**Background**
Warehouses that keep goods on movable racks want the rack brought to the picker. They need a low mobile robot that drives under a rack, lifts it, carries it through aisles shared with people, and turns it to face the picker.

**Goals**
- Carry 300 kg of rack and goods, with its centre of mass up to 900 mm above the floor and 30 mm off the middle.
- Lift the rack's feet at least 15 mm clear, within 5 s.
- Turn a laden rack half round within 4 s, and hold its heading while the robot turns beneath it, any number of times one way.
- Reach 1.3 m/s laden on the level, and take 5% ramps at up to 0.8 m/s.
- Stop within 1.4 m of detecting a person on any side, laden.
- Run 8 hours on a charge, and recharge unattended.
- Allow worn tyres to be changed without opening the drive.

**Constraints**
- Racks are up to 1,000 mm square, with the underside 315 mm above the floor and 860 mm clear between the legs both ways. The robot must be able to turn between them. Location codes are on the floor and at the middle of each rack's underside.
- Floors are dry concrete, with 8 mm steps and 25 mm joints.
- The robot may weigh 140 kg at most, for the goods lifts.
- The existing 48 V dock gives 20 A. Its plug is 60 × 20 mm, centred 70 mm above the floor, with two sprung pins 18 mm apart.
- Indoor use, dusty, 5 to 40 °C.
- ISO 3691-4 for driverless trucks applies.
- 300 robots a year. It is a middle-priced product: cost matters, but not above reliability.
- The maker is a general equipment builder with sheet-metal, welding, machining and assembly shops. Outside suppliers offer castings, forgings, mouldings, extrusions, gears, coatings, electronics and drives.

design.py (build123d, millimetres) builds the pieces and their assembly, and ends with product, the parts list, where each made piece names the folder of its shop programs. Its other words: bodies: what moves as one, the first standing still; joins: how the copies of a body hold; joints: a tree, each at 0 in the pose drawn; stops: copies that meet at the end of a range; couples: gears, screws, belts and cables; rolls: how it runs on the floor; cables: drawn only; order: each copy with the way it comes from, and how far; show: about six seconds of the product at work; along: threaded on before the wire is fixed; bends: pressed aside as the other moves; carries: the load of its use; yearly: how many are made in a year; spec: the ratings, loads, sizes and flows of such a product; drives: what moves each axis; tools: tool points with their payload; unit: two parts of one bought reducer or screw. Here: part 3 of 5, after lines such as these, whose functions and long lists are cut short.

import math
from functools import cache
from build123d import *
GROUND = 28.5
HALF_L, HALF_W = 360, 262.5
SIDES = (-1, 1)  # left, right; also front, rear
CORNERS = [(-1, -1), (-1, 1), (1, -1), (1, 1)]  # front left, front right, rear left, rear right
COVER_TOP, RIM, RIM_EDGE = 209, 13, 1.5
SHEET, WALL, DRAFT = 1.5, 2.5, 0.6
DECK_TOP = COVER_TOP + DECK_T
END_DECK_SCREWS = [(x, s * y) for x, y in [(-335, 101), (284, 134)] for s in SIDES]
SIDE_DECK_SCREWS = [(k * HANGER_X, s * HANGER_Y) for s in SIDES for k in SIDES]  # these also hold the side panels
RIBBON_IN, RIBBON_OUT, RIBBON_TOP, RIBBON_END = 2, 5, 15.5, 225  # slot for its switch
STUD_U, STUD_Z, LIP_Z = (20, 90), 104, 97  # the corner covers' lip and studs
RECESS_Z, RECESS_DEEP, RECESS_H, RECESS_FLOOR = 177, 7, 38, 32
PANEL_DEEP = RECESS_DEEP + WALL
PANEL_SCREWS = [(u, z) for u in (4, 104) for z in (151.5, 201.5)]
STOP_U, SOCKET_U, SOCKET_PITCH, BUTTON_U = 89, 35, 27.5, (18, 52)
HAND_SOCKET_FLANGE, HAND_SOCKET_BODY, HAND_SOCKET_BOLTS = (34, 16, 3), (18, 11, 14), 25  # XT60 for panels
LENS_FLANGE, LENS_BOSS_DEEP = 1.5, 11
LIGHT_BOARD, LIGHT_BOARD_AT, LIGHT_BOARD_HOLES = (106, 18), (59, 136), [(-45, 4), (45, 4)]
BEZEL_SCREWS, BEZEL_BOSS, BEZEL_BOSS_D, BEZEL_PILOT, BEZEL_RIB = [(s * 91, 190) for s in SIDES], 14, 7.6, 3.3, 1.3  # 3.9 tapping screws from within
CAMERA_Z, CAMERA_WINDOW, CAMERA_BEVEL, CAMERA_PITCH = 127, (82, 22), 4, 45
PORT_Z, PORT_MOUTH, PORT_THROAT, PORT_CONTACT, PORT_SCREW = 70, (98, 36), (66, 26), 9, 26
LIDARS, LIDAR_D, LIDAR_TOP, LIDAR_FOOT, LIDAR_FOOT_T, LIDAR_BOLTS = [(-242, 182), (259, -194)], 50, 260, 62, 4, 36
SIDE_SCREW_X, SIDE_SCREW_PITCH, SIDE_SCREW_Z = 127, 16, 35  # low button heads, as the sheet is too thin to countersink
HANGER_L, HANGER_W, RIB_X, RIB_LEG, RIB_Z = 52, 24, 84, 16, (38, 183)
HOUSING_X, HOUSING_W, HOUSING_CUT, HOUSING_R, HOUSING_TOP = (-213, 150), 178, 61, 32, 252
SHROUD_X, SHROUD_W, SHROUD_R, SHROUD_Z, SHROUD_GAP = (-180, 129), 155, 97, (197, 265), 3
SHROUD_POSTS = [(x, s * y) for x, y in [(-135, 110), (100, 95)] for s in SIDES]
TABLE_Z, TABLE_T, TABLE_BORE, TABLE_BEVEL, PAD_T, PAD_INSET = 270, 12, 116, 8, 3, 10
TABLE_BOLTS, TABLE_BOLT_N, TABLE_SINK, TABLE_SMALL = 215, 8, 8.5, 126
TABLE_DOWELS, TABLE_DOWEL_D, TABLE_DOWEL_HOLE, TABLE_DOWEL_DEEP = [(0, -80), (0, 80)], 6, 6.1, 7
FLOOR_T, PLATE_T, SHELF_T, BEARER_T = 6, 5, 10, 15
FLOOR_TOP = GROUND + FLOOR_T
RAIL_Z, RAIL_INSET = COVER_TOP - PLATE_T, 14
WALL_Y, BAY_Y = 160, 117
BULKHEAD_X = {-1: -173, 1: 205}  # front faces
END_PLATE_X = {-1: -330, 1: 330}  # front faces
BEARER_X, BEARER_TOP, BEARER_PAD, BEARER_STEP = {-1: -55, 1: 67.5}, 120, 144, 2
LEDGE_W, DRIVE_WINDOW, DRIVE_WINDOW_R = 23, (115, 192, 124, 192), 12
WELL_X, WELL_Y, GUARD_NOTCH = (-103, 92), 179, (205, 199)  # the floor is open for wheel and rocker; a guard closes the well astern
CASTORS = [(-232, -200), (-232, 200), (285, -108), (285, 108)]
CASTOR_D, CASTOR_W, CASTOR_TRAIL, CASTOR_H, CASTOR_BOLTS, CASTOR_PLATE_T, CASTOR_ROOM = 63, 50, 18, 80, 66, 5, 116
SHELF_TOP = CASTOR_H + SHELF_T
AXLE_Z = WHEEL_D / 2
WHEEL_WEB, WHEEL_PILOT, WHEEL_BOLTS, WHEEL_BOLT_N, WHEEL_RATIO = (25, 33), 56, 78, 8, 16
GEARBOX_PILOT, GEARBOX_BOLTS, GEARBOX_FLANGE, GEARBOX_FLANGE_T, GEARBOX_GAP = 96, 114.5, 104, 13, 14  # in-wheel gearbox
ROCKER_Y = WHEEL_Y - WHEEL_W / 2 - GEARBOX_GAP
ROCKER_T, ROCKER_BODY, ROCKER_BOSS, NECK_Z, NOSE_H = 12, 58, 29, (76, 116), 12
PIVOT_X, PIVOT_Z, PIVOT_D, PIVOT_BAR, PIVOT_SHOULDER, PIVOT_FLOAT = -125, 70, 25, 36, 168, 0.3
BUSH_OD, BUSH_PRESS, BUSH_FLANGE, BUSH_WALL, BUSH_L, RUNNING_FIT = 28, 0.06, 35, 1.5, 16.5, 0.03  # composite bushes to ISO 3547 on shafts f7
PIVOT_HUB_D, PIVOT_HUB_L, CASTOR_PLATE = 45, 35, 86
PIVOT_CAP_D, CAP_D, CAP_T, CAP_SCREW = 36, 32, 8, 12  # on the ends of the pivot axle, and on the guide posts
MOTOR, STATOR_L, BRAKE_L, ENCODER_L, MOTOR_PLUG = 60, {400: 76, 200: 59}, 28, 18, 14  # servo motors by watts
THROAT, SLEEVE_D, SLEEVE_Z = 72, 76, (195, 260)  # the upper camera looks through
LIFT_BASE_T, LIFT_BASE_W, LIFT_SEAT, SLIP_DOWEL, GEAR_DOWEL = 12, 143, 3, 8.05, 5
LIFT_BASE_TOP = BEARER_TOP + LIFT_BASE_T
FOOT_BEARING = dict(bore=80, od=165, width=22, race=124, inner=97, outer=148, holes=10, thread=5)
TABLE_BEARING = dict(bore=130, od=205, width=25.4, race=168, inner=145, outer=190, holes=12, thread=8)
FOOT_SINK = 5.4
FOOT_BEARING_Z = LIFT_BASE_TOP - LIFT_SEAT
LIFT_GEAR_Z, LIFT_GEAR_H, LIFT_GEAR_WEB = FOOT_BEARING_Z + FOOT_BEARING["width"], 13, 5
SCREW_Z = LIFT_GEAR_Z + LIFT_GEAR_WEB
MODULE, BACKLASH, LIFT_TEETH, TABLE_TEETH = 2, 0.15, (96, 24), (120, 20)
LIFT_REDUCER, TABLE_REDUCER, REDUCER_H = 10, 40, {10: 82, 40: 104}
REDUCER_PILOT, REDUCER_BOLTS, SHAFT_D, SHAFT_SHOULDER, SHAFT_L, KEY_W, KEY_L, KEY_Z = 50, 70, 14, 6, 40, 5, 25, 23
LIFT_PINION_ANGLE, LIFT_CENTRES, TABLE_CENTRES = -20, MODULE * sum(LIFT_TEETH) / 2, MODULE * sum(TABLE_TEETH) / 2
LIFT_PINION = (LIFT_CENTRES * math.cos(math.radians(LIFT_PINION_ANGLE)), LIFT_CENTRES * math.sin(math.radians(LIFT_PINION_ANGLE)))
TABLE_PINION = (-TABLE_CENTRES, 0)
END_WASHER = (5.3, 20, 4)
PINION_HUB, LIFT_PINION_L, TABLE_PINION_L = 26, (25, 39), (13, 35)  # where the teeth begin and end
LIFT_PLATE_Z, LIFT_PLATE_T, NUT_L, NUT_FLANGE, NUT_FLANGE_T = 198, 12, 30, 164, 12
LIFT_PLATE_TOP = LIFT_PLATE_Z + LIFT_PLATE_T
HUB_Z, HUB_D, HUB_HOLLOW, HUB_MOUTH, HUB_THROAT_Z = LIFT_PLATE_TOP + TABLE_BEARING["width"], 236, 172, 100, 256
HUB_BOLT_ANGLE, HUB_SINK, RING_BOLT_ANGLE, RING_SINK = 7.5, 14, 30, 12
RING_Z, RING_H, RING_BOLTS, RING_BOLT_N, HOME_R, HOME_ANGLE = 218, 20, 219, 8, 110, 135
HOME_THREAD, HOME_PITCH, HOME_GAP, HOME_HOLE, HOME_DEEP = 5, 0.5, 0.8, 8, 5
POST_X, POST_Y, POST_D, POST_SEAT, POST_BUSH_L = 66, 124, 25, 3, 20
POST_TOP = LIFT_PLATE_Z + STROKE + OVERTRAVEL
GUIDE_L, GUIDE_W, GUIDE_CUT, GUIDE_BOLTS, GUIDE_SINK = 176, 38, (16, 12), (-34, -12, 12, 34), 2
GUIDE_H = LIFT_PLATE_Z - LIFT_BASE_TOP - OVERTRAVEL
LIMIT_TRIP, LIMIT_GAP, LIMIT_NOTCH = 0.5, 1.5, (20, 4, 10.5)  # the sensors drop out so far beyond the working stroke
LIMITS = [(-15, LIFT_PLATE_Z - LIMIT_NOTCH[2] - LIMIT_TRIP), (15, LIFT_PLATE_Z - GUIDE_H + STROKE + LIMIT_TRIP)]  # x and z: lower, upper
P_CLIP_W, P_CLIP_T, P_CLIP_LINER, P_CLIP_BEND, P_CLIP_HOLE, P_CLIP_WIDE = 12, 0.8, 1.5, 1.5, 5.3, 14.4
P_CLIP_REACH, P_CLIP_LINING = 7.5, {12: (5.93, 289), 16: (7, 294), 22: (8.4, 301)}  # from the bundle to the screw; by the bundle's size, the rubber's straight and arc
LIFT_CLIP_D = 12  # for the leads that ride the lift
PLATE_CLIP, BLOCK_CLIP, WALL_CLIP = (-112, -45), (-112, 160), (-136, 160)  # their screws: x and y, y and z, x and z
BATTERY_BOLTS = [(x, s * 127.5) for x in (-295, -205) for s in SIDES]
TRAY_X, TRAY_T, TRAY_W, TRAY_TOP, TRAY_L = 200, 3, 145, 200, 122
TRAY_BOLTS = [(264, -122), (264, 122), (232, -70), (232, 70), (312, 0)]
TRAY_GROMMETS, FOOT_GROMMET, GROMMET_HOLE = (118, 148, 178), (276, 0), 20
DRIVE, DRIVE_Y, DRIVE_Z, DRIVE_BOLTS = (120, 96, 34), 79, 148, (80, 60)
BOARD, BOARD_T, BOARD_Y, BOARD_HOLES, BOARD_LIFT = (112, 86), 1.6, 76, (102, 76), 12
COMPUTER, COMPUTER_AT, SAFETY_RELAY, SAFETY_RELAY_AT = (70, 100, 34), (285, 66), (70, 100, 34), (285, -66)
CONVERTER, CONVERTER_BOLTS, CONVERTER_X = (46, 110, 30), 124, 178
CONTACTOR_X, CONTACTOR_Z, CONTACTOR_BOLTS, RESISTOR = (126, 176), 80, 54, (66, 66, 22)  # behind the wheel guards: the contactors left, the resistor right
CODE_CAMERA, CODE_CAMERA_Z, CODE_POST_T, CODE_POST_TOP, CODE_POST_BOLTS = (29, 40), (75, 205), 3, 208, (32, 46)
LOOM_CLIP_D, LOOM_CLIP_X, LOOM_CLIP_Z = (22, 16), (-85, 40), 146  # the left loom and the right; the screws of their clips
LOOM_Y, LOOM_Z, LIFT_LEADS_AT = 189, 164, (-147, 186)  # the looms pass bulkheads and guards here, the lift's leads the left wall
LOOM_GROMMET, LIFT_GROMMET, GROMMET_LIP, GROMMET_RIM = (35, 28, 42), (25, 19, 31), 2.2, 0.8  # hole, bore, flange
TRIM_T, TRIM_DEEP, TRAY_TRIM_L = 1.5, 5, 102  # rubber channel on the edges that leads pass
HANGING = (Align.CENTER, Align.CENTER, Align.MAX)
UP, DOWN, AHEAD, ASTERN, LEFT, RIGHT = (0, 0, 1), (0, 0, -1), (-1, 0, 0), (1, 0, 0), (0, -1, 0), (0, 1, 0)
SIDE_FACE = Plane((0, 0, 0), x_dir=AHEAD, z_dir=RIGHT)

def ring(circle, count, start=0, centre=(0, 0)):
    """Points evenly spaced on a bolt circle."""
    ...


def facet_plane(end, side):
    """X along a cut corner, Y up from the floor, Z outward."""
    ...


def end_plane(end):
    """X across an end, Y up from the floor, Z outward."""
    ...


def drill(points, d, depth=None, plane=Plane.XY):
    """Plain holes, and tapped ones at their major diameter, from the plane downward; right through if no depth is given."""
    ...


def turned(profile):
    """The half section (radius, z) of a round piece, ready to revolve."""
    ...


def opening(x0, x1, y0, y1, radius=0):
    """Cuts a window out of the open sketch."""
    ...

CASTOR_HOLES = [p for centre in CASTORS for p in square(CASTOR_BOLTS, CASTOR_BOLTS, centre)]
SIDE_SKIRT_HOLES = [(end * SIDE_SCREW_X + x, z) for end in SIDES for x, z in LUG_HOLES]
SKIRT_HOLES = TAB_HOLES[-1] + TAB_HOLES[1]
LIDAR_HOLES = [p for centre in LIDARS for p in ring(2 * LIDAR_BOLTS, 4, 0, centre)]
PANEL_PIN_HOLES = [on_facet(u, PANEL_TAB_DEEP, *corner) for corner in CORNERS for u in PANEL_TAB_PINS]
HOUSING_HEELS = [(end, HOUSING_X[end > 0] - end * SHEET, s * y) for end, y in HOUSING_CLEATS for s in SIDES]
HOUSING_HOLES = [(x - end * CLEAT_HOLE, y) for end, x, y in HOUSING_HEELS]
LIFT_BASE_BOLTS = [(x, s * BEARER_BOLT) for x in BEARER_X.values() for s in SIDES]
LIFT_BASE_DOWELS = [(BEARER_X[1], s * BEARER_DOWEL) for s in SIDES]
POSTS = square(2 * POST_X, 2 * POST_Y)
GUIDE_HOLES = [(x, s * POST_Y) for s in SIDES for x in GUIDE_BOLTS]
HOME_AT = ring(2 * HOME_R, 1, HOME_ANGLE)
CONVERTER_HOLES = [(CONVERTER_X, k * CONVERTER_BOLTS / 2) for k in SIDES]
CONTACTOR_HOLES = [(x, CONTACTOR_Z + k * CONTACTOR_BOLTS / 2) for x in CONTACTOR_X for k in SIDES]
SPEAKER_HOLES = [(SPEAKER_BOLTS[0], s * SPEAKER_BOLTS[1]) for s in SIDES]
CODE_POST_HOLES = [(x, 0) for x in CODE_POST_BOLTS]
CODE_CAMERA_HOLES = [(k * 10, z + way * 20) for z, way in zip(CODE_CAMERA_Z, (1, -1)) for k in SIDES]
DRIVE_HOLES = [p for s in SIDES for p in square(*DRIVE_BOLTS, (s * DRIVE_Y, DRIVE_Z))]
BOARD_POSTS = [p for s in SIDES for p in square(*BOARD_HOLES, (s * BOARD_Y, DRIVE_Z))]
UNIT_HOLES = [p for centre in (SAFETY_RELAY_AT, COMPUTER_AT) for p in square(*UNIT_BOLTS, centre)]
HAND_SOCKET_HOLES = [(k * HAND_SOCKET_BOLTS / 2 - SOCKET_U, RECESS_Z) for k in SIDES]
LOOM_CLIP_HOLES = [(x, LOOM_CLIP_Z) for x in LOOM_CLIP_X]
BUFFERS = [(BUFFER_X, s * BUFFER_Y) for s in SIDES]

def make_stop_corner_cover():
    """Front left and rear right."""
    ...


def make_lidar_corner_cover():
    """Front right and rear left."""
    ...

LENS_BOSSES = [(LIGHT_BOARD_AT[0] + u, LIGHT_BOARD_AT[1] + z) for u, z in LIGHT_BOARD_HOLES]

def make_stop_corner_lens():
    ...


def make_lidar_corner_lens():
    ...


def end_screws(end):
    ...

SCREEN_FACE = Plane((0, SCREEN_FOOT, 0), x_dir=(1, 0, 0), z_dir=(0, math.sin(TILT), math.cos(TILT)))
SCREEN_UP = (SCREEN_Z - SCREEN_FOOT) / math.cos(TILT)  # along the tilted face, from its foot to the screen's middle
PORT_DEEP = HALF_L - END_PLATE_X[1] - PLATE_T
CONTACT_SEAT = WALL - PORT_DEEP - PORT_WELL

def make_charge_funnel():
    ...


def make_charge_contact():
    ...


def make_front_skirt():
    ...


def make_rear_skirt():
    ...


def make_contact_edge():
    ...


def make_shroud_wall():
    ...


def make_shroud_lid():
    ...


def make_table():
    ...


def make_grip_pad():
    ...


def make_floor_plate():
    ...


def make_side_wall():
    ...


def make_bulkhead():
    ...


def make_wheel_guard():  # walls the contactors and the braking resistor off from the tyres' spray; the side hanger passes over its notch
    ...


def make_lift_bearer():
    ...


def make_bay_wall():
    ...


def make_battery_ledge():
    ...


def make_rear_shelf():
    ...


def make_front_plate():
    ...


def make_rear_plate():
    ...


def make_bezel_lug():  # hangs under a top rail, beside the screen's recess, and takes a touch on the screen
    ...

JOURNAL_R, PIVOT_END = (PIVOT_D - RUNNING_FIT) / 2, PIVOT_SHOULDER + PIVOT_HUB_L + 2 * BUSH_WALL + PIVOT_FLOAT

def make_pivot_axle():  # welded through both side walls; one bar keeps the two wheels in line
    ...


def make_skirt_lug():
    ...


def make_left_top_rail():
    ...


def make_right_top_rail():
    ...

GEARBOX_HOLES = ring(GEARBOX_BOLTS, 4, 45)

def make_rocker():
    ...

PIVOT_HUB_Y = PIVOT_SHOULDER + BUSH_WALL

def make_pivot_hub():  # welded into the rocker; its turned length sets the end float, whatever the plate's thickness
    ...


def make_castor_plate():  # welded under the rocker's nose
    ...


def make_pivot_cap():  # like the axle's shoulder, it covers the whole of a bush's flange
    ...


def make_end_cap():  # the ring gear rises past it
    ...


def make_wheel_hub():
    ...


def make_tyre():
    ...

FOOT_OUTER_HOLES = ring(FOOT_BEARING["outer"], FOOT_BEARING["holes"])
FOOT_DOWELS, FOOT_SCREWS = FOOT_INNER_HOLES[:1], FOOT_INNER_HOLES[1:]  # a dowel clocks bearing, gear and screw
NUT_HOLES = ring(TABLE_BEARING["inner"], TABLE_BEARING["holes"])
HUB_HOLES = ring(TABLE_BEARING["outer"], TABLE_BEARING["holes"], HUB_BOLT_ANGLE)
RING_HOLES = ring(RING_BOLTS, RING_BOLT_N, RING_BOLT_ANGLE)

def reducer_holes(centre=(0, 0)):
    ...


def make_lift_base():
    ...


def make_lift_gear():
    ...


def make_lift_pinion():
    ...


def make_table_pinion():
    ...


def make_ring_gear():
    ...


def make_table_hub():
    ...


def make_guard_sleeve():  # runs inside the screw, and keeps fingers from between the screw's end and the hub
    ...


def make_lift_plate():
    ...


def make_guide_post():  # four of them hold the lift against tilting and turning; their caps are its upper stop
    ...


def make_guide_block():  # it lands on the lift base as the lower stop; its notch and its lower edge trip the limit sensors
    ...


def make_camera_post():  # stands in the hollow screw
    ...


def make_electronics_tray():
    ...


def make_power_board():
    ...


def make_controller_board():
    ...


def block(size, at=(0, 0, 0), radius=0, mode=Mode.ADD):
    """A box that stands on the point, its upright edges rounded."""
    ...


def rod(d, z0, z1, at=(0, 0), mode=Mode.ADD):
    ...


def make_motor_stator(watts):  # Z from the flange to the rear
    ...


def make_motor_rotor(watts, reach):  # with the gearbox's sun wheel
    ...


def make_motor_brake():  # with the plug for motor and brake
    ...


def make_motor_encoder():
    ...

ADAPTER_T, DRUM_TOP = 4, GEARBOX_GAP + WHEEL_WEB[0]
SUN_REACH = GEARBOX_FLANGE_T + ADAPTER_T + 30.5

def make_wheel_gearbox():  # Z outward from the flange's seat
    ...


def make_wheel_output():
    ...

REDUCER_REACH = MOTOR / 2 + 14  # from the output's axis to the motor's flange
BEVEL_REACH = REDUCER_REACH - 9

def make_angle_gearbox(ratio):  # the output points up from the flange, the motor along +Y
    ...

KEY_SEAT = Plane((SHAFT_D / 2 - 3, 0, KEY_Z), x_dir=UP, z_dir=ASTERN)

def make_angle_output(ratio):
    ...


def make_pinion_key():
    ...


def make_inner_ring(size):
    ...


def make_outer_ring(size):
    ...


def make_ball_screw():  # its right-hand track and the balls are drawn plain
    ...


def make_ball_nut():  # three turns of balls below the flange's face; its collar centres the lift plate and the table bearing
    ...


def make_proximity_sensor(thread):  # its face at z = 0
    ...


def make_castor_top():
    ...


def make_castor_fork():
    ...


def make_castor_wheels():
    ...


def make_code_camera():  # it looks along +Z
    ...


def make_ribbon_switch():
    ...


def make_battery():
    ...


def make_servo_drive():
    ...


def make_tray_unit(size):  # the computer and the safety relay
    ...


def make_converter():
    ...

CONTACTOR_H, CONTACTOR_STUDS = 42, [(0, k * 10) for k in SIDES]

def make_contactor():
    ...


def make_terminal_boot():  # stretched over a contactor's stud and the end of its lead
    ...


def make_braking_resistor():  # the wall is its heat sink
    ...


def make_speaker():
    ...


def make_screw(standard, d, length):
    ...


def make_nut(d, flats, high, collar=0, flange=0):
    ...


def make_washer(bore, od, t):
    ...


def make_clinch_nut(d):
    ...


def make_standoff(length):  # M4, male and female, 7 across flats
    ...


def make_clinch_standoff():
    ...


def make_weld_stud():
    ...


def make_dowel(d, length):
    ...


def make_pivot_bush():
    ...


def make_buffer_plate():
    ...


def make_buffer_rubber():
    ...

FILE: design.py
@cache
def make_p_clip_band(d):
    eye = d / 2 + P_CLIP_REACH
    end = eye + P_CLIP_W / 2
    r, b = d / 2 + P_CLIP_LINER + P_CLIP_T / 2, P_CLIP_BEND + P_CLIP_T / 2  # to the middle of the band: the loop, the upper leg's bend
    zl, zu = r + P_CLIP_T / 2, 1.5 * P_CLIP_T + 0.2
    fall = math.asin((zl - zu - b) / (r + b))
    xb = (r + b) * math.cos(fall)
    deg = math.degrees(fall)
    with BuildPart() as band:
        with BuildLine(Plane.XZ) as path:
            Line((end, P_CLIP_T / 2), (0, P_CLIP_T / 2))
            CenterArc((0, zl), r, -90, -270 - deg)
            CenterArc((xb, zu + b), b, 180 - deg, 90 + deg)
            Line((xb, zu), (end, zu))
        with BuildSketch(Plane(origin=(end, 0, P_CLIP_T / 2), x_dir=(0, 1, 0), z_dir=(-1, 0, 0))):
            Rectangle(P_CLIP_W, P_CLIP_T)
        sweep(path=path.line)
        with Locations((eye, 0)):
            Cylinder(P_CLIP_HOLE / 2, 10, mode=Mode.SUBTRACT)
        fillet(band.edges().filter_by(Axis.Z).group_by(Axis.X)[-1], 0.4 * P_CLIP_W)  # the legs' rounded ends
    return band.part


@cache
def make_p_clip_liner(d):
    run, arc = P_CLIP_LINING[d]
    zl = d / 2 + P_CLIP_LINER + P_CLIP_T
    with BuildPart() as liner:
        with BuildSketch(Plane.YZ) as channel:  # a channel that grips the band's edges
            with Locations((0, (P_CLIP_T + P_CLIP_LINER - 0.8) / 2)):
                Rectangle(P_CLIP_WIDE, P_CLIP_T + P_CLIP_LINER + 0.8)
            with Locations((0, P_CLIP_T / 2)):
                Rectangle(P_CLIP_W + 0.1, P_CLIP_T + 0.1, mode=Mode.SUBTRACT)
            with Locations((0, -0.5)):
                Rectangle(P_CLIP_W - 4, 1.2, mode=Mode.SUBTRACT)
        extrude(amount=run)
        revolve(channel.sketch, axis=Axis((0, 0, zl), (0, 1, 0)), revolution_arc=arc)
        split(bisect_by=Plane.XY)  # the screw presses the lips flat on the face below
    return liner.part


@cache
def make_grommet():
    with BuildPart() as grommet:
        r = GROMMET_HOLE / 2
        revolve(turned([(r - 1.4, 1.5), (r + 1.5, 1.5), (r + 1.5, 0), (r, 0), (r, -TRAY_T), (r + 0.4, -TRAY_T), (r - 0.4, -TRAY_T - 3), (r - 1.4, -TRAY_T - 3)]), Axis.Z)
        with PolarLocations(r, 6):  # slit into fingers
            Box(6, 1.5, TRAY_T + 3, align=HANGING, mode=Mode.SUBTRACT)
    return grommet.part


@cache
def make_rubber_grommet(hole, bore, flange):  # pushed in by its cone, whose rim springs out behind the plate
    face, lip = PLATE_T / 2, PLATE_T / 2 + GROMMET_LIP
    with BuildPart() as grommet:
        with BuildSketch(Plane.XZ) as section:
            Polygon((bore / 2, -lip), (flange / 2, -lip), (flange / 2, -face), (hole / 2, -face), (hole / 2, face), (hole / 2 + GROMMET_RIM, face), (hole / 2 - GROMMET_RIM, lip), (bore / 2, lip), align=None)
            fillet([v for v in section.vertices() if abs(v.Y) > face + 1], 0.4 * GROMMET_LIP)
        revolve(axis=Axis.Z)
    return grommet.part


@cache
def make_window_trim():  # one length, laid round the window with its ends butted
    x0, x1, z0, z1 = DRIVE_WINDOW
    with BuildPart() as trim:
        for grow, thick, mode in ((TRIM_DEEP, PLATE_T + 2 * TRIM_T, Mode.ADD), (-TRIM_T, 2 * PLATE_T, Mode.SUBTRACT)):
            with BuildSketch():
                RectangleRounded(x1 - x0 + 2 * grow, z1 - z0 + 2 * grow, DRIVE_WINDOW_R + grow)
            extrude(amount=thick / 2, both=True, mode=mode)
        with BuildSketch():
            Rectangle(2 * (x1 - x0), 2 * (z1 - z0))
            RectangleRounded(x1 - x0, z1 - z0, DRIVE_WINDOW_R, mode=Mode.SUBTRACT)
        extrude(amount=PLATE_T / 2, both=True, mode=Mode.SUBTRACT)
    return trim.part


@cache
def make_tray_trim():
    with BuildPart() as trim:
        with BuildSketch() as channel:
            with Locations((0, (TRIM_T - TRIM_DEEP) / 2)):
                Rectangle(TRAY_T + 2 * TRIM_T, TRIM_DEEP + TRIM_T)
            fillet(channel.vertices().group_by(Axis.Y)[-1], TRIM_T)
            opening(-TRAY_T / 2, TRAY_T / 2, -2 * TRIM_DEEP, 0)
        extrude(amount=-TRAY_TRIM_L)
    return trim.part


LUG_BARREL = (0, -10, 12)


@cache
def make_cable_lug():
    with BuildPart() as lug:
        rod(12, 0, 1)
        block((5.5, 10, 1), (0, -5, 0))
        rod(5.5, 0, LUG_BARREL[2], LUG_BARREL[:2])
        drill([(0, 0)], 6.4)
    return lug.part


# ================================================================ where each copy stands
def at(point, z_dir=UP, x_dir=None):
    return Plane(point, x_dir=x_dir, z_dir=z_dir).location


def on(points, z, way=UP, base=Pos()):
    """Places on a level: upright, or turned over."""
    return [base * Pos(*p, z) * (OVER if way == DOWN else Pos()) for p in points]


def clipped(screws, d):
    """Where P-clips stand, from the places of their screws."""
    return [screw * Pos(-d / 2 - P_CLIP_REACH, 0) for screw in screws]

def meshing(teeth, bearing):
    """The angle at which a pinion on that bearing meshes with a wheel that has a tooth on +x."""
    return bearing + 180 + 180 / teeth[1] + bearing * teeth[0] / teeth[1]


OVER, CENTRE = Rot(180, 0, 0), [(0, 0)]
FACING = {-1: Rot(0, 0, 180), 1: Pos()}  # for what is drawn at the rear, or on the right
HALF_TURN = list(FACING.values())
FRONT, REAR = end_plane(-1).location, end_plane(1).location
FACETS = [(facet_plane(end, side).location, end * side) for end, side in CORNERS]
SERVICE, CHARGE, POWER, RESTART = [place for place, hand in FACETS]
STOP_PLACES = [place * Pos(STOP_U, RECESS_Z, -PANEL_DEEP) for place in (SERVICE, RESTART)]
BUTTON_PLACES = [place * Pos(u, RECESS_Z, -PANEL_DEEP) for place, u in [(POWER, -BUTTON_U[0]), *[(RESTART, u) for u in BUTTON_U]]]
BEHIND_PANEL = Pos(0, 0, -SHEET) * OVER
CONTACTS = [REAR * Pos(s * PORT_CONTACT, PORT_Z, CONTACT_SEAT) for s in SIDES]
AXLES = [at((0, s * ROCKER_Y, AXLE_Z), (0, s, 0), ASTERN) for s in SIDES]
PIVOTS = [at((PIVOT_X, 0, PIVOT_Z), (0, s, 0), ASTERN) for s in SIDES]
CAPS = [*[pivot * Pos(0, 0, PIVOT_END) for pivot in PIVOTS], *on(POSTS, POST_TOP)]
WHEEL_MOTORS = [axle * Pos(0, 0, -GEARBOX_FLANGE_T - ADAPTER_T) * OVER for axle in AXLES]
LIFT_DRIVE, TABLE_DRIVE = Pos(*LIFT_PINION, BEARER_TOP), Pos(*TABLE_PINION, LIFT_PLATE_Z)
LIFT_MOTOR = LIFT_DRIVE * at((0, REDUCER_REACH, MOTOR / 2 - REDUCER_H[LIFT_REDUCER]), RIGHT, UP)
TABLE_MOTOR = TABLE_DRIVE * at((0, REDUCER_REACH, MOTOR / 2 - REDUCER_H[TABLE_REDUCER]), RIGHT, ASTERN)
LIFT_SHAFT, TABLE_SHAFT = LIFT_DRIVE * Rot(0, 0, meshing(LIFT_TEETH, LIFT_PINION_ANGLE)), TABLE_DRIVE * Rot(0, 0, meshing(TABLE_TEETH, 180))
PINION_TOPS = [shaft * Pos(0, 0, SHAFT_SHOULDER + span[1]) for shaft, span in ((LIFT_SHAFT, LIFT_PINION_L), (TABLE_SHAFT, TABLE_PINION_L))]
TRAY_FRONT, TRAY_BACK = at((TRAY_X, 0, 0), AHEAD, LEFT), at((TRAY_X, 0, 0), ASTERN, RIGHT)
WALL_OUTSIDES = [at((0, s * (WALL_Y + PLATE_T), 0), (0, s, 0), (-s, 0, 0)) for s in SIDES]
CLIPS = [at((*PLATE_CLIP, LIFT_PLATE_Z), DOWN, AHEAD), at((-GUIDE_L / 2, *BLOCK_CLIP), AHEAD, RIGHT), at((WALL_CLIP[0], -WALL_Y, WALL_CLIP[1]), RIGHT, ASTERN)]
LOOM_CLIPS = [[at((x, s * (WALL_Y + PLATE_T), z), (0, s, 0), DOWN) for x, z in LOOM_CLIP_HOLES] for s in SIDES]
LOOM_WALLS = [x + PLATE_T / 2 for x in (BULKHEAD_X[-1], WELL_X[1], BULKHEAD_X[1])]  # front bulkhead, wheel guards, rear bulkhead
CONTACTORS = on([(x, CONTACTOR_Z) for x in CONTACTOR_X], 0, UP, WALL_OUTSIDES[0])  # for the drives, for the dock

PLACES = {
    # welded frame
    "Floor plate": [Pos(0, 0, GROUND)],
    "Bulkhead": [Pos(BULKHEAD_X[end], 0, 0) for end in SIDES],
    "Lift bearer": [Pos(BEARER_X[end], 0, 0) for end in SIDES],
    "Bay wall": [Pos(0, s * (BAY_Y + PLATE_T / 2), 0) for s in SIDES],
    "Front plate": [Pos(END_PLATE_X[-1], 0, 0)],
    "Rear plate": [Pos(END_PLATE_X[1], 0, 0)],
    "Battery ledge": [Pos(0, 0, CASTOR_H + SHELF_T / 2) * turn for turn in (OVER, Pos())],
    "Rear shelf": [Pos(0, 0, CASTOR_H)],
    "Side wall": [Pos(0, s * (WALL_Y + PLATE_T / 2), 0) for s in SIDES],
    "Pivot axle": PIVOTS[1:],
    "Skirt lug": [turn * Pos(k * SIDE_SCREW_X, HALF_W - SHEET, 0) for turn in HALF_TURN for k in SIDES],
    "Wheel guard": [Pos(LOOM_WALLS[1], 0, 0) * turn for turn in HALF_TURN],
    "Left top rail": [Pos(0, 0, RAIL_Z)],
    "Right top rail": [Pos(0, 0, RAIL_Z)],
    "Bezel lug": [Pos(HALF_L - BEZEL_BOSS - PLATE_T / 2, 0, 0) * turn for turn in HALF_TURN],
    # castors
    "Castor top": on(CASTORS, CASTOR_H),
    "Castor fork": on(CASTORS, CASTOR_H),
    "Castor wheels": [at((x - CASTOR_TRAIL, y, CASTOR_D / 2), RIGHT, ASTERN) for x, y in CASTORS],
    "Castor screw, thread lock": on(CASTOR_HOLES, CASTOR_H - CASTOR_PLATE_T, DOWN),
    # wheel modules, left then right
    "Rocker": [at((0, s * (ROCKER_Y + ROCKER_T / 2), AXLE_Z), LEFT, ASTERN) for s in SIDES],
    "Pivot hub": [pivot * Pos(0, 0, PIVOT_HUB_Y) for pivot in PIVOTS],
    "Castor plate": on(CASTORS[:2], CASTOR_H),
    "Pivot bush": [pivot * Pos(0, 0, PIVOT_HUB_Y + z) * turn for pivot in PIVOTS for z, turn in ((0, OVER), (PIVOT_HUB_L, Pos()))],
    "Pivot cap": CAPS[:2],
    "End cap": CAPS[2:],
    "End cap screw, thread lock": [cap * Pos(0, 0, CAP_T) for cap in CAPS],  # the two pivots, then the four guide posts
    "Rocker buffer plate": on(BUFFERS, FLOOR_TOP),
    "Rocker buffer": on(BUFFERS, FLOOR_TOP),
    "Wheel gearbox": AXLES,
    "Wheel gearbox output": AXLES,
    "Wheel motor stator": WHEEL_MOTORS,
    "Wheel motor rotor": WHEEL_MOTORS,
    "Wheel brake": [motor * Pos(0, 0, STATOR_L[400]) for motor in WHEEL_MOTORS],
    "Wheel encoder": [motor * Pos(0, 0, STATOR_L[400] + BRAKE_L) for motor in WHEEL_MOTORS],
    "Wheel gearbox screw": [p for axle in AXLES for p in on(GEARBOX_HOLES, -GEARBOX_FLANGE_T, DOWN, axle)],
    "Wheel hub": [axle * Pos(0, 0, GEARBOX_GAP) for axle in AXLES],
    "Tyre": [axle * Pos(0, 0, GEARBOX_GAP) for axle in AXLES],
    "Wheel screw, thread lock": [p for axle in AXLES for p in on(ring(WHEEL_BOLTS, WHEEL_BOLT_N), GEARBOX_GAP + WHEEL_WEB[1], UP, axle)],
    # lift
    "Lift base": [Pos(0, 0, BEARER_TOP)],
    "Lift base dowel": on(LIFT_BASE_DOWELS, BEARER_TOP - 12),
    "Lift base screw": on(LIFT_BASE_BOLTS, LIFT_BASE_TOP),
    "Foot bearing outer ring": [Pos(0, 0, FOOT_BEARING_Z)],
    "Foot bearing inner ring": [Pos(0, 0, FOOT_BEARING_Z)],
    "Foot bearing screw": on(FOOT_OUTER_HOLES, LIFT_GEAR_Z - FOOT_SINK),
    "Lift gear": [Pos(0, 0, LIFT_GEAR_Z)],
    "Lift gear dowel": on(FOOT_DOWELS, LIFT_GEAR_Z - 5),
    "Lift gear screw": on(FOOT_SCREWS, FOOT_BEARING_Z + FOOT_SINK, DOWN),
    "Ball screw": [Pos(0, 0, SCREW_Z)],
    "Ball nut": [Pos(0, 0, LIFT_PLATE_Z)],
    "Ball nut screw": on(NUT_HOLES, LIFT_PLATE_Z - NUT_FLANGE_T, DOWN),
    "Lift gearbox": [LIFT_DRIVE],
    "Lift gearbox output": [LIFT_SHAFT],
    "Lift motor stator": [LIFT_MOTOR],
    "Lift motor rotor": [LIFT_MOTOR],
    "Lift brake": [LIFT_MOTOR * Pos(0, 0, STATOR_L[200])],
    "Lift encoder": [LIFT_MOTOR * Pos(0, 0, STATOR_L[200] + BRAKE_L)],
    "Lift pinion": [LIFT_SHAFT * Pos(0, 0, SHAFT_SHOULDER)],
    "Gearbox screw": on(reducer_holes(LIFT_PINION), LIFT_BASE_TOP) + on(reducer_holes(TABLE_PINION), LIFT_PLATE_TOP),
    "Pinion key": [shaft * KEY_SEAT.location for shaft in (LIFT_SHAFT, TABLE_SHAFT)],
    "Pinion washer": PINION_TOPS,
    "Pinion screw, thread lock": [top * Pos(0, 0, END_WASHER[2]) for top in PINION_TOPS],
    "Guide post": on(POSTS, LIFT_BASE_TOP - POST_SEAT),
    "Guide post screw": on(POSTS, BEARER_TOP, DOWN),
    "Guide block": [turn * Pos(0, POST_Y, LIFT_PLATE_Z) for turn in HALF_TURN],
    "Guide bush": on(POSTS, LIFT_PLATE_Z - POST_BUSH_L - 1) + on(POSTS, LIFT_PLATE_Z - GUIDE_H + 1),
    "Guide block screw": on(GUIDE_HOLES, LIFT_PLATE_TOP - GUIDE_SINK),
    "Cable clip": clipped(CLIPS, LIFT_CLIP_D),
    "Cable clip liner": clipped(CLIPS, LIFT_CLIP_D),
    "Cable clip screw, thread lock": [clip * Pos(0, 0, 2 * P_CLIP_T + 0.2) for clip in CLIPS],
    "Limit sensor": [at((x, POST_Y + GUIDE_W / 2 + LIMIT_GAP, z), LEFT) for x, z in LIMITS],
    "Limit sensor nut": [at((x, y, z), way, ASTERN) for y, way in ((WALL_Y + PLATE_T, RIGHT), (WALL_Y, LEFT)) for x, z in LIMITS],
    "Lift plate": [Pos(0, 0, LIFT_PLATE_Z)],
    "Shroud standoff": on(SHROUD_POSTS, LIFT_PLATE_TOP),
    "Shroud wall": [Pos(0, 0, SHROUD_Z[0])],
    "Shroud lid": [Pos(0, 0, SHROUD_Z[1])],
    "Shroud screw": on(SHROUD_POSTS, SHROUD_Z[1] + SHEET),
    # table
    "Table bearing inner ring": [Pos(0, 0, LIFT_PLATE_TOP)],
    "Table bearing outer ring": [Pos(0, 0, LIFT_PLATE_TOP)],
    "Table gearbox": [TABLE_DRIVE],
    "Table gearbox output": [TABLE_SHAFT],
    "Table motor stator": [TABLE_MOTOR],
    "Table motor rotor": [TABLE_MOTOR],
    "Table brake": [TABLE_MOTOR * Pos(0, 0, STATOR_L[200])],
    "Table encoder": [TABLE_MOTOR * Pos(0, 0, STATOR_L[200] + BRAKE_L)],
    "Table pinion": [TABLE_SHAFT * Pos(0, 0, SHAFT_SHOULDER)],
    "Home sensor": on(HOME_AT, RING_Z - HOME_GAP),
    "Home sensor nut": on(HOME_AT, LIFT_PLATE_Z, DOWN),
    "Ring gear": [Pos(0, 0, RING_Z)],
    "Ring gear screw": on(RING_HOLES, TABLE_Z - RING_SINK),
    "Table hub": [Pos(0, 0, HUB_Z)],
    "Guard sleeve": [Pos(0, 0, SLEEVE_Z[0])],
    "Table hub screw": on(HUB_HOLES, TABLE_Z - HUB_SINK),
    "Table dowel": on(TABLE_DOWELS, TABLE_Z - 9.5),
    "Table": [Pos(0, 0, TABLE_Z)],
    "Table screw, thread lock": on(ring(TABLE_BOLTS, TABLE_BOLT_N), TABLE_Z + TABLE_T - TABLE_SINK),
    "Grip pad": [Pos(0, 0, TABLE_Z + TABLE_T) * turn for turn in HALF_TURN],
    # supply and control
    "Battery": [Pos()],
    "Battery screw, thread lock": on(BATTERY_BOLTS, SHELF_TOP + 4),
    "Converter": [Pos(CONVERTER_X, 0, FLOOR_TOP)],
    "Contactor": CONTACTORS,
    "Terminal boot": [p for place in CONTACTORS for p in on(CONTACTOR_STUDS, CONTACTOR_H, UP, place)],
    "Braking resistor": [WALL_OUTSIDES[1] * Pos(-sum(CONTACTOR_X) / 2, CONTACTOR_Z)],
    "Wall screw, thread lock": [wall * Pos(-s * x, z, 3) for s, wall in zip(SIDES, WALL_OUTSIDES) for x, z in CONTACTOR_HOLES],
    "Floor screw, thread lock": on(CONVERTER_HOLES + CODE_POST_HOLES, FLOOR_TOP + 3),
    "Speaker": [Pos(0, 0, FLOOR_TOP)],
    "Speaker screw, nylon patch": on(SPEAKER_HOLES, GROUND, DOWN),
    "Camera post": [Pos()],
    "Code camera": [Pos(0, 0, CODE_CAMERA_Z[0]) * OVER, Pos(0, 0, CODE_CAMERA_Z[1])],
    "Code camera screw": [at((CODE_CAMERA[0] / 2 + CODE_POST_T, y, z), ASTERN) for y, z in CODE_CAMERA_HOLES],
    "Electronics tray": [Pos()],
    "Tray screw, thread lock": on(TRAY_BOLTS, SHELF_TOP + TRAY_T),
    "Tray grommet": on([(0, z) for z in TRAY_GROMMETS], TRAY_T, UP, TRAY_BACK) + on([FOOT_GROMMET], SHELF_TOP + TRAY_T),
    "Servo drive": [TRAY_FRONT * Pos(-s * DRIVE_Y, DRIVE_Z) for s in SIDES],
    "Servo drive screw": on(DRIVE_HOLES, TRAY_T, UP, TRAY_BACK),
    "Board standoff": on(BOARD_POSTS, 0, UP, TRAY_BACK),
    "Power board": [TRAY_BACK * Pos(-BOARD_Y, DRIVE_Z, BOARD_LIFT)],
    "Controller board": [TRAY_BACK * Pos(BOARD_Y, DRIVE_Z, BOARD_LIFT)],
    "Board screw": on(BOARD_POSTS, BOARD_LIFT + BOARD_T, UP, TRAY_BACK),
    "Safety relay": [Pos(*SAFETY_RELAY_AT, SHELF_TOP + TRAY_T)],
    "Computer": [Pos(*COMPUTER_AT, SHELF_TOP + TRAY_T)],
    "Tray unit screw": on(UNIT_HOLES, SHELF_TOP, DOWN),
    "Left loom clip": clipped(LOOM_CLIPS[0], LOOM_CLIP_D[0]),
    "Left loom clip liner": clipped(LOOM_CLIPS[0], LOOM_CLIP_D[0]),
    "Right loom clip": clipped(LOOM_CLIPS[1], LOOM_CLIP_D[1]),
    "Right loom clip liner": clipped(LOOM_CLIPS[1], LOOM_CLIP_D[1]),
    "Loom clip screw, thread lock": [clip * Pos(0, 0, 2 * P_CLIP_T + 0.2) for side in LOOM_CLIPS for clip in side],
    "Loom grommet": [at((x, s * LOOM_Y, LOOM_Z), ASTERN) for x in LOOM_WALLS for s in SIDES],
    "Lift lead grommet": [at((LIFT_LEADS_AT[0], -WALL_Y - PLATE_T / 2, LIFT_LEADS_AT[1]), RIGHT)],
    "Window trim": [at((sum(DRIVE_WINDOW[:2]) / 2, s * (WALL_Y + PLATE_T / 2), sum(DRIVE_WINDOW[2:]) / 2), LEFT, ASTERN) for s in SIDES],
    "Tray trim": [Pos(TRAY_X + TRAY_T / 2, 0, TRAY_TOP) * turn * Pos(0, TRAY_W) for turn in HALF_TURN],
    "Charge funnel": [REAR * Pos(0, PORT_Z)],
    "Charge funnel screw": on([(s * PORT_SCREW, PORT_Z) for s in SIDES], WALL - PORT_DEEP, UP, REAR),
    "Charge contact": [contact * Rot(0, 0, 30) for contact in CONTACTS],
    "Contact nut": [contact * Pos(0, 0, -WALL - z) * OVER for z in (0, 7.8) for contact in CONTACTS],
    "Contact washer": [contact * Pos(0, 0, -WALL - 5.2) * OVER for contact in CONTACTS],
    "Cable lug": [contact * Pos(0, 0, -WALL - 6.8) * Rot(0, 180, 0) for contact in CONTACTS],
    # ends, front then rear
    "Front skirt": [FACING[-1]],
    "Rear skirt": [FACING[1]],
    "Skirt clinch nut": on(SKIRT_HOLES, FLOOR_TOP + SHEET),
    "Skirt screw": on(SKIRT_HOLES, GROUND, DOWN),
    "Contact edge": [Pos(0, 0, GROUND) * turn for turn in HALF_TURN],
    "Ribbon switch": [Pos(0, 0, GROUND + RIBBON_TOP) * turn for turn in HALF_TURN],
    "Stop corner cover": [SERVICE, RESTART],
    "Lidar corner cover": [CHARGE, POWER],
    "Stop corner lens": [SERVICE, RESTART],
    "Lidar corner lens": [CHARGE, POWER],
    "Cover stud": [place * Pos(hand * u, STUD_Z, -SHEET) * OVER for place, hand in FACETS for u in STUD_U],
    "Cover nut": [place * Pos(hand * u, STUD_Z, -SHEET - WALL) * OVER for place, hand in FACETS for u in STUD_U],
    "Light board": [place * Pos(hand * LIGHT_BOARD_AT[0], LIGHT_BOARD_AT[1], -LENS_BOSS_DEEP - BOARD_T) for place, hand in FACETS],
    "Light board screw": [place * Pos(hand * u, z, -LENS_BOSS_DEEP - BOARD_T) * OVER for place, hand in FACETS for u, z in LENS_BOSSES],
    "Service panel": [SERVICE],
    "Charge panel": [CHARGE],
    "Power panel": [POWER],
    "Restart panel": [RESTART],
    "Button panel screw": [place * Pos(hand * u, z, -PANEL_DEEP) * BEHIND_PANEL for place, hand in FACETS for u, z in PANEL_SCREWS],
    "Emergency stop button": STOP_PLACES,
    "Emergency stop head": STOP_PLACES,
    "Stop button nut": [place * BEHIND_PANEL for place in STOP_PLACES],
    "Push button": BUTTON_PLACES,
    "Push button cap": BUTTON_PLACES,
    "Push button nut": [place * BEHIND_PANEL for place in BUTTON_PLACES],
    "Service socket": [SERVICE * Pos(SOCKET_U, RECESS_Z, -PANEL_DEEP - SHEET)],
    "Service socket screw": on([(SOCKET_U + k * SOCKET_PITCH / 2, RECESS_Z) for k in SIDES], -PANEL_DEEP, UP, SERVICE),
    "Hand charge socket": [CHARGE * Pos(-SOCKET_U, RECESS_Z, -PANEL_DEEP)],
    "Hand charge socket screw": on(HAND_SOCKET_HOLES, HAND_SOCKET_FLANGE[2] - PANEL_DEEP, UP, CHARGE),
    "Hand charge socket nut": on(HAND_SOCKET_HOLES, -PANEL_DEEP - SHEET, DOWN, CHARGE),
    "Panel pin, thread lock": on(PANEL_PIN_HOLES, COVER_TOP),
    "Depth camera": [FRONT * Pos(0, CAMERA_Z, -END_PLATE_X[-1] - HALF_L)],
    "Depth camera screw": on([(s * CAMERA_PITCH / 2, CAMERA_Z) for s in SIDES], -END_PLATE_X[-1] - HALF_L - PLATE_T, DOWN, FRONT),
    "Front panel": [FRONT],
    "Antenna": on([(s * 52, 186) for s in SIDES], -WALL, DOWN, FRONT),
    "Front standoff": on(end_screws(-1), -END_PLATE_X[-1] - HALF_L, UP, FRONT),
    "Screen bezel": [REAR],
    "Screen": [REAR * SCREEN_FACE.location * Pos(0, SCREEN_UP, -WALL)],
    "Rear standoff": on(end_screws(1), -PORT_DEEP, UP, REAR),
    "Bezel screw": on(BEZEL_SCREWS, -BEZEL_BOSS - PLATE_T, DOWN, REAR),
    "End panel screw": on(end_screws(-1), 0, UP, FRONT) + on(end_screws(1), 0, UP, REAR),
    # sides and deck
    "Side skirt": [turn * Pos(0, HALF_W, 0) for turn in HALF_TURN],
    "Side cover": [turn * Pos(0, HALF_W, 0) for turn in HALF_TURN],
    "Side rib": [turn * Pos(k * RIB_X, HALF_W - SHEET, sum(RIB_Z) / 2) * lay for turn in HALF_TURN for k, lay in ((-1, FACING[-1]), (1, OVER))],
    "Side hanger": [at((x, math.copysign(HALF_W - SHEET, y), RAIL_Z), DOWN, (0, -y, 0)) for x, y in SIDE_DECK_SCREWS],
    "Side hanger clinch nut": on(SIDE_DECK_SCREWS, RAIL_Z - SHEET, DOWN),
    "Side skirt screw, thread lock": [p for turn in HALF_TURN for p in on(SIDE_SKIRT_HOLES, HALF_W, UP, turn * SIDE_FACE.location)],
    "Deck": [Pos(0, 0, COVER_TOP)],
    "Deck screw": on(END_DECK_SCREWS, DECK_TOP),
    "Side deck screw": on(SIDE_DECK_SCREWS, DECK_TOP),
    "Housing wall": [Pos(0, 0, DECK_TOP)],
    "Housing lid": [Pos(0, 0, HOUSING_TOP - SHEET)],
    "Cleat": [at((x, y, DECK_TOP), UP, (-end, 0, 0)) for end, x, y in HOUSING_HEELS],
    "Housing clinch nut": on(HOUSING_HOLES, DECK_TOP + SHEET),
    "Housing screw": on(HOUSING_HOLES, COVER_TOP, DOWN),
    "Lidar": [Pos(x, y, DECK_TOP) * Rot(0, 0, bearing) for (x, y), bearing in zip(LIDARS, (135, -45))],
    "Lidar screw": on(LIDAR_HOLES, DECK_TOP + LIDAR_FOOT_T),
}

SCREWS = {  # standard, thread, length
    "Castor screw, thread lock": ("ISO4762", 8, 14), "End cap screw, thread lock": ("ISO10642", CAP_SCREW, 30), "Wheel gearbox screw": ("ISO4762", 6, 25),
    "Wheel screw, thread lock": ("ISO4762", 5, 20), "Lift base screw": ("ISO4762", 8, 20),
    "Foot bearing screw": ("ISO4762", 5, 25), "Lift gear screw": ("ISO4762", 5, 30), "Ball nut screw": ("ISO4762", 8, 35),
    "Gearbox screw": ("ISO4762", 5, 20), "Pinion screw, thread lock": ("ISO4762", 5, 20), "Guide post screw": ("ISO10642", CAP_SCREW, 30),
    "Guide block screw": ("ISO4762", 8, 25), "Cable clip screw, thread lock": ("ISO7380", 5, 8), "Shroud screw": ("ISO7380", 4, 8),
    "Ring gear screw": ("ISO4762", 6, 30), "Table hub screw": ("ISO4762", 8, 35), "Table screw, thread lock": ("ISO4762", 8, 20),
    "Battery screw, thread lock": ("ISO4762", 6, 12), "Floor screw, thread lock": ("ISO7380", 5, 8), "Wall screw, thread lock": ("ISO7380", 5, 8),
    "Speaker screw, nylon patch": ("ISO4762", 6, 12),
    "Code camera screw": ("ISO7380", 3, 8), "Tray screw, thread lock": ("ISO4762", 5, 10), "Servo drive screw": ("ISO7380", 4, 8),
    "Board screw": ("ISO7380", 3, 8), "Tray unit screw": ("ISO10642", 3, 8), "Hand charge socket screw": ("ISO7380", 3, 10),
    "Loom clip screw, thread lock": ("ISO7380", 5, 8), "Charge funnel screw": ("ISO7380", 4, 8), "Skirt screw": ("ISO10642", 5, 10),
    "Side skirt screw, thread lock": ("ISO7380", 3, 6), "Service socket screw": ("ISO7380", 3, 6), "Panel pin, thread lock": ("ISO4026", 5, 12),
    "Depth camera screw": ("ISO7380", 3, 10), "End panel screw": ("ISO7380", 4, 16), "Deck screw": ("ISO10642", 4, 8),
    "Side deck screw": ("ISO10642", 4, 12), "Housing screw": ("ISO7380", 4, 8), "Lidar screw": ("ISO7380", 4, 12),
}

if __name__ == "__main__":
    assembly = Compound(children=[
        *[place * make_floor_plate() for place in PLACES["Floor plate"]],  # Floor plate
        *[place * make_bulkhead() for place in PLACES["Bulkhead"]],  # Bulkhead
        *[place * make_lift_bearer() for place in PLACES["Lift bearer"]],  # Lift bearer
        *[place * make_bay_wall() for place in PLACES["Bay wall"]],  # Bay wall
        *[place * make_front_plate() for place in PLACES["Front plate"]],  # Front plate
        *[place * make_rear_plate() for place in PLACES["Rear plate"]],  # Rear plate
        *[place * make_battery_ledge() for place in PLACES["Battery ledge"]],  # Battery ledge
        *[place * make_rear_shelf() for place in PLACES["Rear shelf"]],  # Rear shelf
        *[place * make_side_wall() for place in PLACES["Side wall"]],  # Side wall
        *[place * make_pivot_axle() for place in PLACES["Pivot axle"]],  # Pivot axle
        *[place * make_skirt_lug() for place in PLACES["Skirt lug"]],  # Skirt lug
        *[place * make_wheel_guard() for place in PLACES["Wheel guard"]],  # Wheel guard
        *[place * make_left_top_rail() for place in PLACES["Left top rail"]],  # Left top rail
        *[place * make_right_top_rail() for place in PLACES["Right top rail"]],  # Right top rail
        *[place * make_bezel_lug() for place in PLACES["Bezel lug"]],  # Bezel lug
        *[place * make_castor_top() for place in PLACES["Castor top"]],  # Castor top
        *[place * make_castor_fork() for place in PLACES["Castor fork"]],  # Castor fork
        *[place * make_castor_wheels() for place in PLACES["Castor wheels"]],  # Castor wheels
        *[place * make_screw(*SCREWS["Castor screw, thread lock"]) for place in PLACES["Castor screw, thread lock"]],  # Castor screw, thread lock
        *[place * make_rocker() for place in PLACES["Rocker"]],  # Rocker
        *[place * make_pivot_hub() for place in PLACES["Pivot hub"]],  # Pivot hub
        *[place * make_castor_plate() for place in PLACES["Castor plate"]],  # Castor plate
        *[place * make_pivot_bush() for place in PLACES["Pivot bush"]],  # Pivot bush
        *[place * make_pivot_cap() for place in PLACES["Pivot cap"]],  # Pivot cap
        *[place * make_end_cap() for place in PLACES["End cap"]],  # End cap
        *[place * make_screw(*SCREWS["End cap screw, thread lock"]) for place in PLACES["End cap screw, thread lock"]],  # End cap screw, thread lock
        *[place * make_buffer_plate() for place in PLACES["Rocker buffer plate"]],  # Rocker buffer plate
        *[place * make_buffer_rubber() for place in PLACES["Rocker buffer"]],  # Rocker buffer
        *[place * make_wheel_gearbox() for place in PLACES["Wheel gearbox"]],  # Wheel gearbox
        *[place * make_wheel_output() for place in PLACES["Wheel gearbox output"]],  # Wheel gearbox output
        *[place * make_motor_stator(400) for place in PLACES["Wheel motor stator"]],  # Wheel motor stator
        *[place * make_motor_rotor(400, SUN_REACH) for place in PLACES["Wheel motor rotor"]],  # Wheel motor rotor
        *[place * make_motor_brake() for place in PLACES["Wheel brake"]],  # Wheel brake
        *[place * make_motor_encoder() for place in PLACES["Wheel encoder"]],  # Wheel encoder
        *[place * make_screw(*SCREWS["Wheel gearbox screw"]) for place in PLACES["Wheel gearbox screw"]],  # Wheel gearbox screw
        *[place * make_wheel_hub() for place in PLACES["Wheel hub"]],  # Wheel hub
        *[place * make_tyre() for place in PLACES["Tyre"]],  # Tyre
        *[place * make_screw(*SCREWS["Wheel screw, thread lock"]) for place in PLACES["Wheel screw, thread lock"]],  # Wheel screw, thread lock
        *[place * make_lift_base() for place in PLACES["Lift base"]],  # Lift base
        *[place * make_dowel(8, 20) for place in PLACES["Lift base dowel"]],  # Lift base dowel
        *[place * make_screw(*SCREWS["Lift base screw"]) for place in PLACES["Lift base screw"]],  # Lift base screw
        *[place * make_outer_ring(FOOT_BEARING) for place in PLACES["Foot bearing outer ring"]],  # Foot bearing outer ring
        *[place * make_inner_ring(FOOT_BEARING) for place in PLACES["Foot bearing inner ring"]],  # Foot bearing inner ring
        *[place * make_screw(*SCREWS["Foot bearing screw"]) for place in PLACES["Foot bearing screw"]],  # Foot bearing screw
        *[place * make_lift_gear() for place in PLACES["Lift gear"]],  # Lift gear
        *[place * make_dowel(GEAR_DOWEL, 16) for place in PLACES["Lift gear dowel"]],  # Lift gear dowel
        *[place * make_screw(*SCREWS["Lift gear screw"]) for place in PLACES["Lift gear screw"]],  # Lift gear screw
        *[place * make_ball_screw() for place in PLACES["Ball screw"]],  # Ball screw

        *[place * make_ball_nut() for place in PLACES["Ball nut"]],  # Ball nut
        *[place * make_screw(*SCREWS["Ball nut screw"]) for place in PLACES["Ball nut screw"]],  # Ball nut screw
        *[place * make_angle_gearbox(LIFT_REDUCER) for place in PLACES["Lift gearbox"]],  # Lift gearbox
        *[place * make_angle_output(LIFT_REDUCER) for place in PLACES["Lift gearbox output"]],  # Lift gearbox output
        *[place * make_motor_stator(200) for place in PLACES["Lift motor stator"]],  # Lift motor stator
        *[place * make_motor_rotor(200, BEVEL_REACH) for place in PLACES["Lift motor rotor"]],  # Lift motor rotor
        *[place * make_motor_brake() for place in PLACES["Lift brake"]],  # Lift brake
        *[place * make_motor_encoder() for place in PLACES["Lift encoder"]],  # Lift encoder
        *[place * make_lift_pinion() for place in PLACES["Lift pinion"]],  # Lift pinion
        *[place * make_screw(*SCREWS["Gearbox screw"]) for place in PLACES["Gearbox screw"]],  # Gearbox screw
        *[place * make_pinion_key() for place in PLACES["Pinion key"]],  # Pinion key
        *[place * make_washer(*END_WASHER) for place in PLACES["Pinion washer"]],  # Pinion washer
        *[place * make_screw(*SCREWS["Pinion screw, thread lock"]) for place in PLACES["Pinion screw, thread lock"]],  # Pinion screw, thread lock
        *[place * make_guide_post() for place in PLACES["Guide post"]],  # Guide post
        *[place * make_screw(*SCREWS["Guide post screw"]) for place in PLACES["Guide post screw"]],  # Guide post screw
        *[place * make_guide_block() for place in PLACES["Guide block"]],  # Guide block
        *[place * make_washer(POST_D + 0.02, BUSH_OD + BUSH_PRESS, POST_BUSH_L) for place in PLACES["Guide bush"]],  # Guide bush
        *[place * make_screw(*SCREWS["Guide block screw"]) for place in PLACES["Guide block screw"]],  # Guide block screw
        *[place * make_p_clip_band(LIFT_CLIP_D) for place in PLACES["Cable clip"]],  # Cable clip
        *[place * make_p_clip_liner(LIFT_CLIP_D) for place in PLACES["Cable clip liner"]],  # Cable clip liner
        *[place * make_screw(*SCREWS["Cable clip screw, thread lock"]) for place in PLACES["Cable clip screw, thread lock"]],  # Cable clip screw, thread lock
        *[place * make_proximity_sensor(8) for place in PLACES["Limit sensor"]],  # Limit sensor
        *[place * make_nut(8, 13, 4) for place in PLACES["Limit sensor nut"]],  # Limit sensor nut
        *[place * make_lift_plate() for place in PLACES["Lift plate"]],  # Lift plate
        *[place * make_standoff(SHROUD_Z[1] - LIFT_PLATE_TOP) for place in PLACES["Shroud standoff"]],  # Shroud standoff
        *[place * make_shroud_wall() for place in PLACES["Shroud wall"]],  # Shroud wall
        *[place * make_shroud_lid() for place in PLACES["Shroud lid"]],  # Shroud lid
        *[place * make_screw(*SCREWS["Shroud screw"]) for place in PLACES["Shroud screw"]],  # Shroud screw
        *[place * make_inner_ring(TABLE_BEARING) for place in PLACES["Table bearing inner ring"]],  # Table bearing inner ring
        *[place * make_outer_ring(TABLE_BEARING) for place in PLACES["Table bearing outer ring"]],  # Table bearing outer ring
        *[place * make_angle_gearbox(TABLE_REDUCER) for place in PLACES["Table gearbox"]],  # Table gearbox
        *[place * make_angle_output(TABLE_REDUCER) for place in PLACES["Table gearbox output"]],  # Table gearbox output
        *[place * make_motor_stator(200) for place in PLACES["Table motor stator"]],  # Table motor stator
        *[place * make_motor_rotor(200, BEVEL_REACH) for place in PLACES["Table motor rotor"]],  # Table motor rotor
        *[place * make_motor_brake() for place in PLACES["Table brake"]],  # Table brake
        *[place * make_motor_encoder() for place in PLACES["Table encoder"]],  # Table encoder
        *[place * make_table_pinion() for place in PLACES["Table pinion"]],  # Table pinion
        *[place * make_proximity_sensor(HOME_THREAD) for place in PLACES["Home sensor"]],  # Home sensor
        *[place * make_nut(HOME_THREAD, 8, 2.5) for place in PLACES["Home sensor nut"]],  # Home sensor nut
        *[place * make_ring_gear() for place in PLACES["Ring gear"]],  # Ring gear
        *[place * make_screw(*SCREWS["Ring gear screw"]) for place in PLACES["Ring gear screw"]],  # Ring gear screw
        *[place * make_table_hub() for place in PLACES["Table hub"]],  # Table hub
        *[place * make_guard_sleeve() for place in PLACES["Guard sleeve"]],  # Guard sleeve
        *[place * make_screw(*SCREWS["Table hub screw"]) for place in PLACES["Table hub screw"]],  # Table hub screw
        *[place * make_dowel(6, 16) for place in PLACES["Table dowel"]],  # Table dowel
        *[place * make_table() for place in PLACES["Table"]],  # Table
        *[place * make_screw(*SCREWS["Table screw, thread lock"]) for place in PLACES["Table screw, thread lock"]],  # Table screw, thread lock
        *[place * make_grip_pad() for place in PLACES["Grip pad"]],  # Grip pad
        *[place * make_battery() for place in PLACES["Battery"]],  # Battery
        *[place * make_screw(*SCREWS["Battery screw, thread lock"]) for place in PLACES["Battery screw, thread lock"]],  # Battery screw, thread lock
        *[place * make_converter() for place in PLACES["Converter"]],  # Converter
        *[place * make_contactor() for place in PLACES["Contactor"]],  # Contactor
        *[place * make_terminal_boot() for place in PLACES["Terminal boot"]],  # Terminal boot
        *[place * make_braking_resistor() for place in PLACES["Braking resistor"]],  # Braking resistor
        *[place * make_screw(*SCREWS["Wall screw, thread lock"]) for place in PLACES["Wall screw, thread lock"]],  # Wall screw, thread lock
        *[place * make_screw(*SCREWS["Floor screw, thread lock"]) for place in PLACES["Floor screw, thread lock"]],  # Floor screw, thread lock
        *[place * make_speaker() for place in PLACES["Speaker"]],  # Speaker
        *[place * make_screw(*SCREWS["Speaker screw, nylon patch"]) for place in PLACES["Speaker screw, nylon patch"]],  # Speaker screw, nylon patch
        *[place * make_camera_post() for place in PLACES["Camera post"]],  # Camera post
        *[place * make_code_camera() for place in PLACES["Code camera"]],  # Code camera
        *[place * make_screw(*SCREWS["Code camera screw"]) for place in PLACES["Code camera screw"]],  # Code camera screw
        *[place * make_electronics_tray() for place in PLACES["Electronics tray"]],  # Electronics tray
        *[place * make_screw(*SCREWS["Tray screw, thread lock"]) for place in PLACES["Tray screw, thread lock"]],  # Tray screw, thread lock
        *[place * make_grommet() for place in PLACES["Tray grommet"]],  # Tray grommet
        *[place * make_servo_drive() for place in PLACES["Servo drive"]],  # Servo drive
        *[place * make_screw(*SCREWS["Servo drive screw"]) for place in PLACES["Servo drive screw"]],  # Servo drive screw
        *[place * make_clinch_standoff() for place in PLACES["Board standoff"]],  # Board standoff
        *[place * make_power_board() for place in PLACES["Power board"]],  # Power board
        *[place * make_controller_board() for place in PLACES["Controller board"]],  # Controller board
        *[place * make_screw(*SCREWS["Board screw"]) for place in PLACES["Board screw"]],  # Board screw
        *[place * make_tray_unit(SAFETY_RELAY) for place in PLACES["Safety relay"]],  # Safety relay
        *[place * make_tray_unit(COMPUTER) for place in PLACES["Computer"]],  # Computer
        *[place * make_screw(*SCREWS["Tray unit screw"]) for place in PLACES["Tray unit screw"]],  # Tray unit screw
        *[place * make_p_clip_band(LOOM_CLIP_D[0]) for place in PLACES["Left loom clip"]],  # Left loom clip
        *[place * make_p_clip_liner(LOOM_CLIP_D[0]) for place in PLACES["Left loom clip liner"]],  # Left loom clip liner
        *[place * make_p_clip_band(LOOM_CLIP_D[1]) for place in PLACES["Right loom clip"]],  # Right loom clip
        *[place * make_p_clip_liner(LOOM_CLIP_D[1]) for place in PLACES["Right loom clip liner"]],  # Right loom clip liner
        *[place * make_screw(*SCREWS["Loom clip screw, thread lock"]) for place in PLACES["Loom clip screw, thread lock"]],  # Loom clip screw, thread lock
        *[place * make_rubber_grommet(*LOOM_GROMMET) for place in PLACES["Loom grommet"]],  # Loom grommet
        *[place * make_rubber_grommet(*LIFT_GROMMET) for place in PLACES["Lift lead grommet"]],  # Lift lead grommet
        *[place * make_window_trim() for place in PLACES["Window trim"]],  # Window trim
        *[place * make_tray_trim() for place in PLACES["Tray trim"]],  # Tray trim
        *[place * make_charge_funnel() for place in PLACES["Charge funnel"]],  # Charge funnel
        *[place * make_screw(*SCREWS["Charge funnel screw"]) for place in PLACES["Charge funnel screw"]],  # Charge funnel screw
        *[place * make_charge_contact() for place in PLACES["Charge contact"]],  # Charge contact
        *[place * make_nut(6, 10, 5.2) for place in PLACES["Contact nut"]],  # Contact nut
        *[place * make_washer(6.4, 12, 1.6) for place in PLACES["Contact washer"]],  # Contact washer
        *[place * make_cable_lug() for place in PLACES["Cable lug"]],  # Cable lug
        *[place * make_front_skirt() for place in PLACES["Front skirt"]],  # Front skirt
        *[place * make_rear_skirt() for place in PLACES["Rear skirt"]],  # Rear skirt
        *[place * make_clinch_nut(5) for place in PLACES["Skirt clinch nut"]],  # Skirt clinch nut
        *[place * make_screw(*SCREWS["Skirt screw"]) for place in PLACES["Skirt screw"]],  # Skirt screw
        *[place * make_contact_edge() for place in PLACES["Contact edge"]],  # Contact edge
        *[place * make_ribbon_switch() for place in PLACES["Ribbon switch"]],  # Ribbon switch
        *[place * make_stop_corner_cover() for place in PLACES["Stop corner cover"]],  # Stop corner cover
        *[place * make_lidar_corner_cover() for place in PLACES["Lidar corner cover"]],  # Lidar corner cover
        *[place * make_stop_corner_lens() for place in PLACES["Stop corner lens"]],  # Stop corner lens
        *[place * make_lidar_corner_lens() for place in PLACES["Lidar corner lens"]],  # Lidar corner lens
        *[place * make_weld_stud() for place in PLACES["Cover stud"]],  # Cover stud
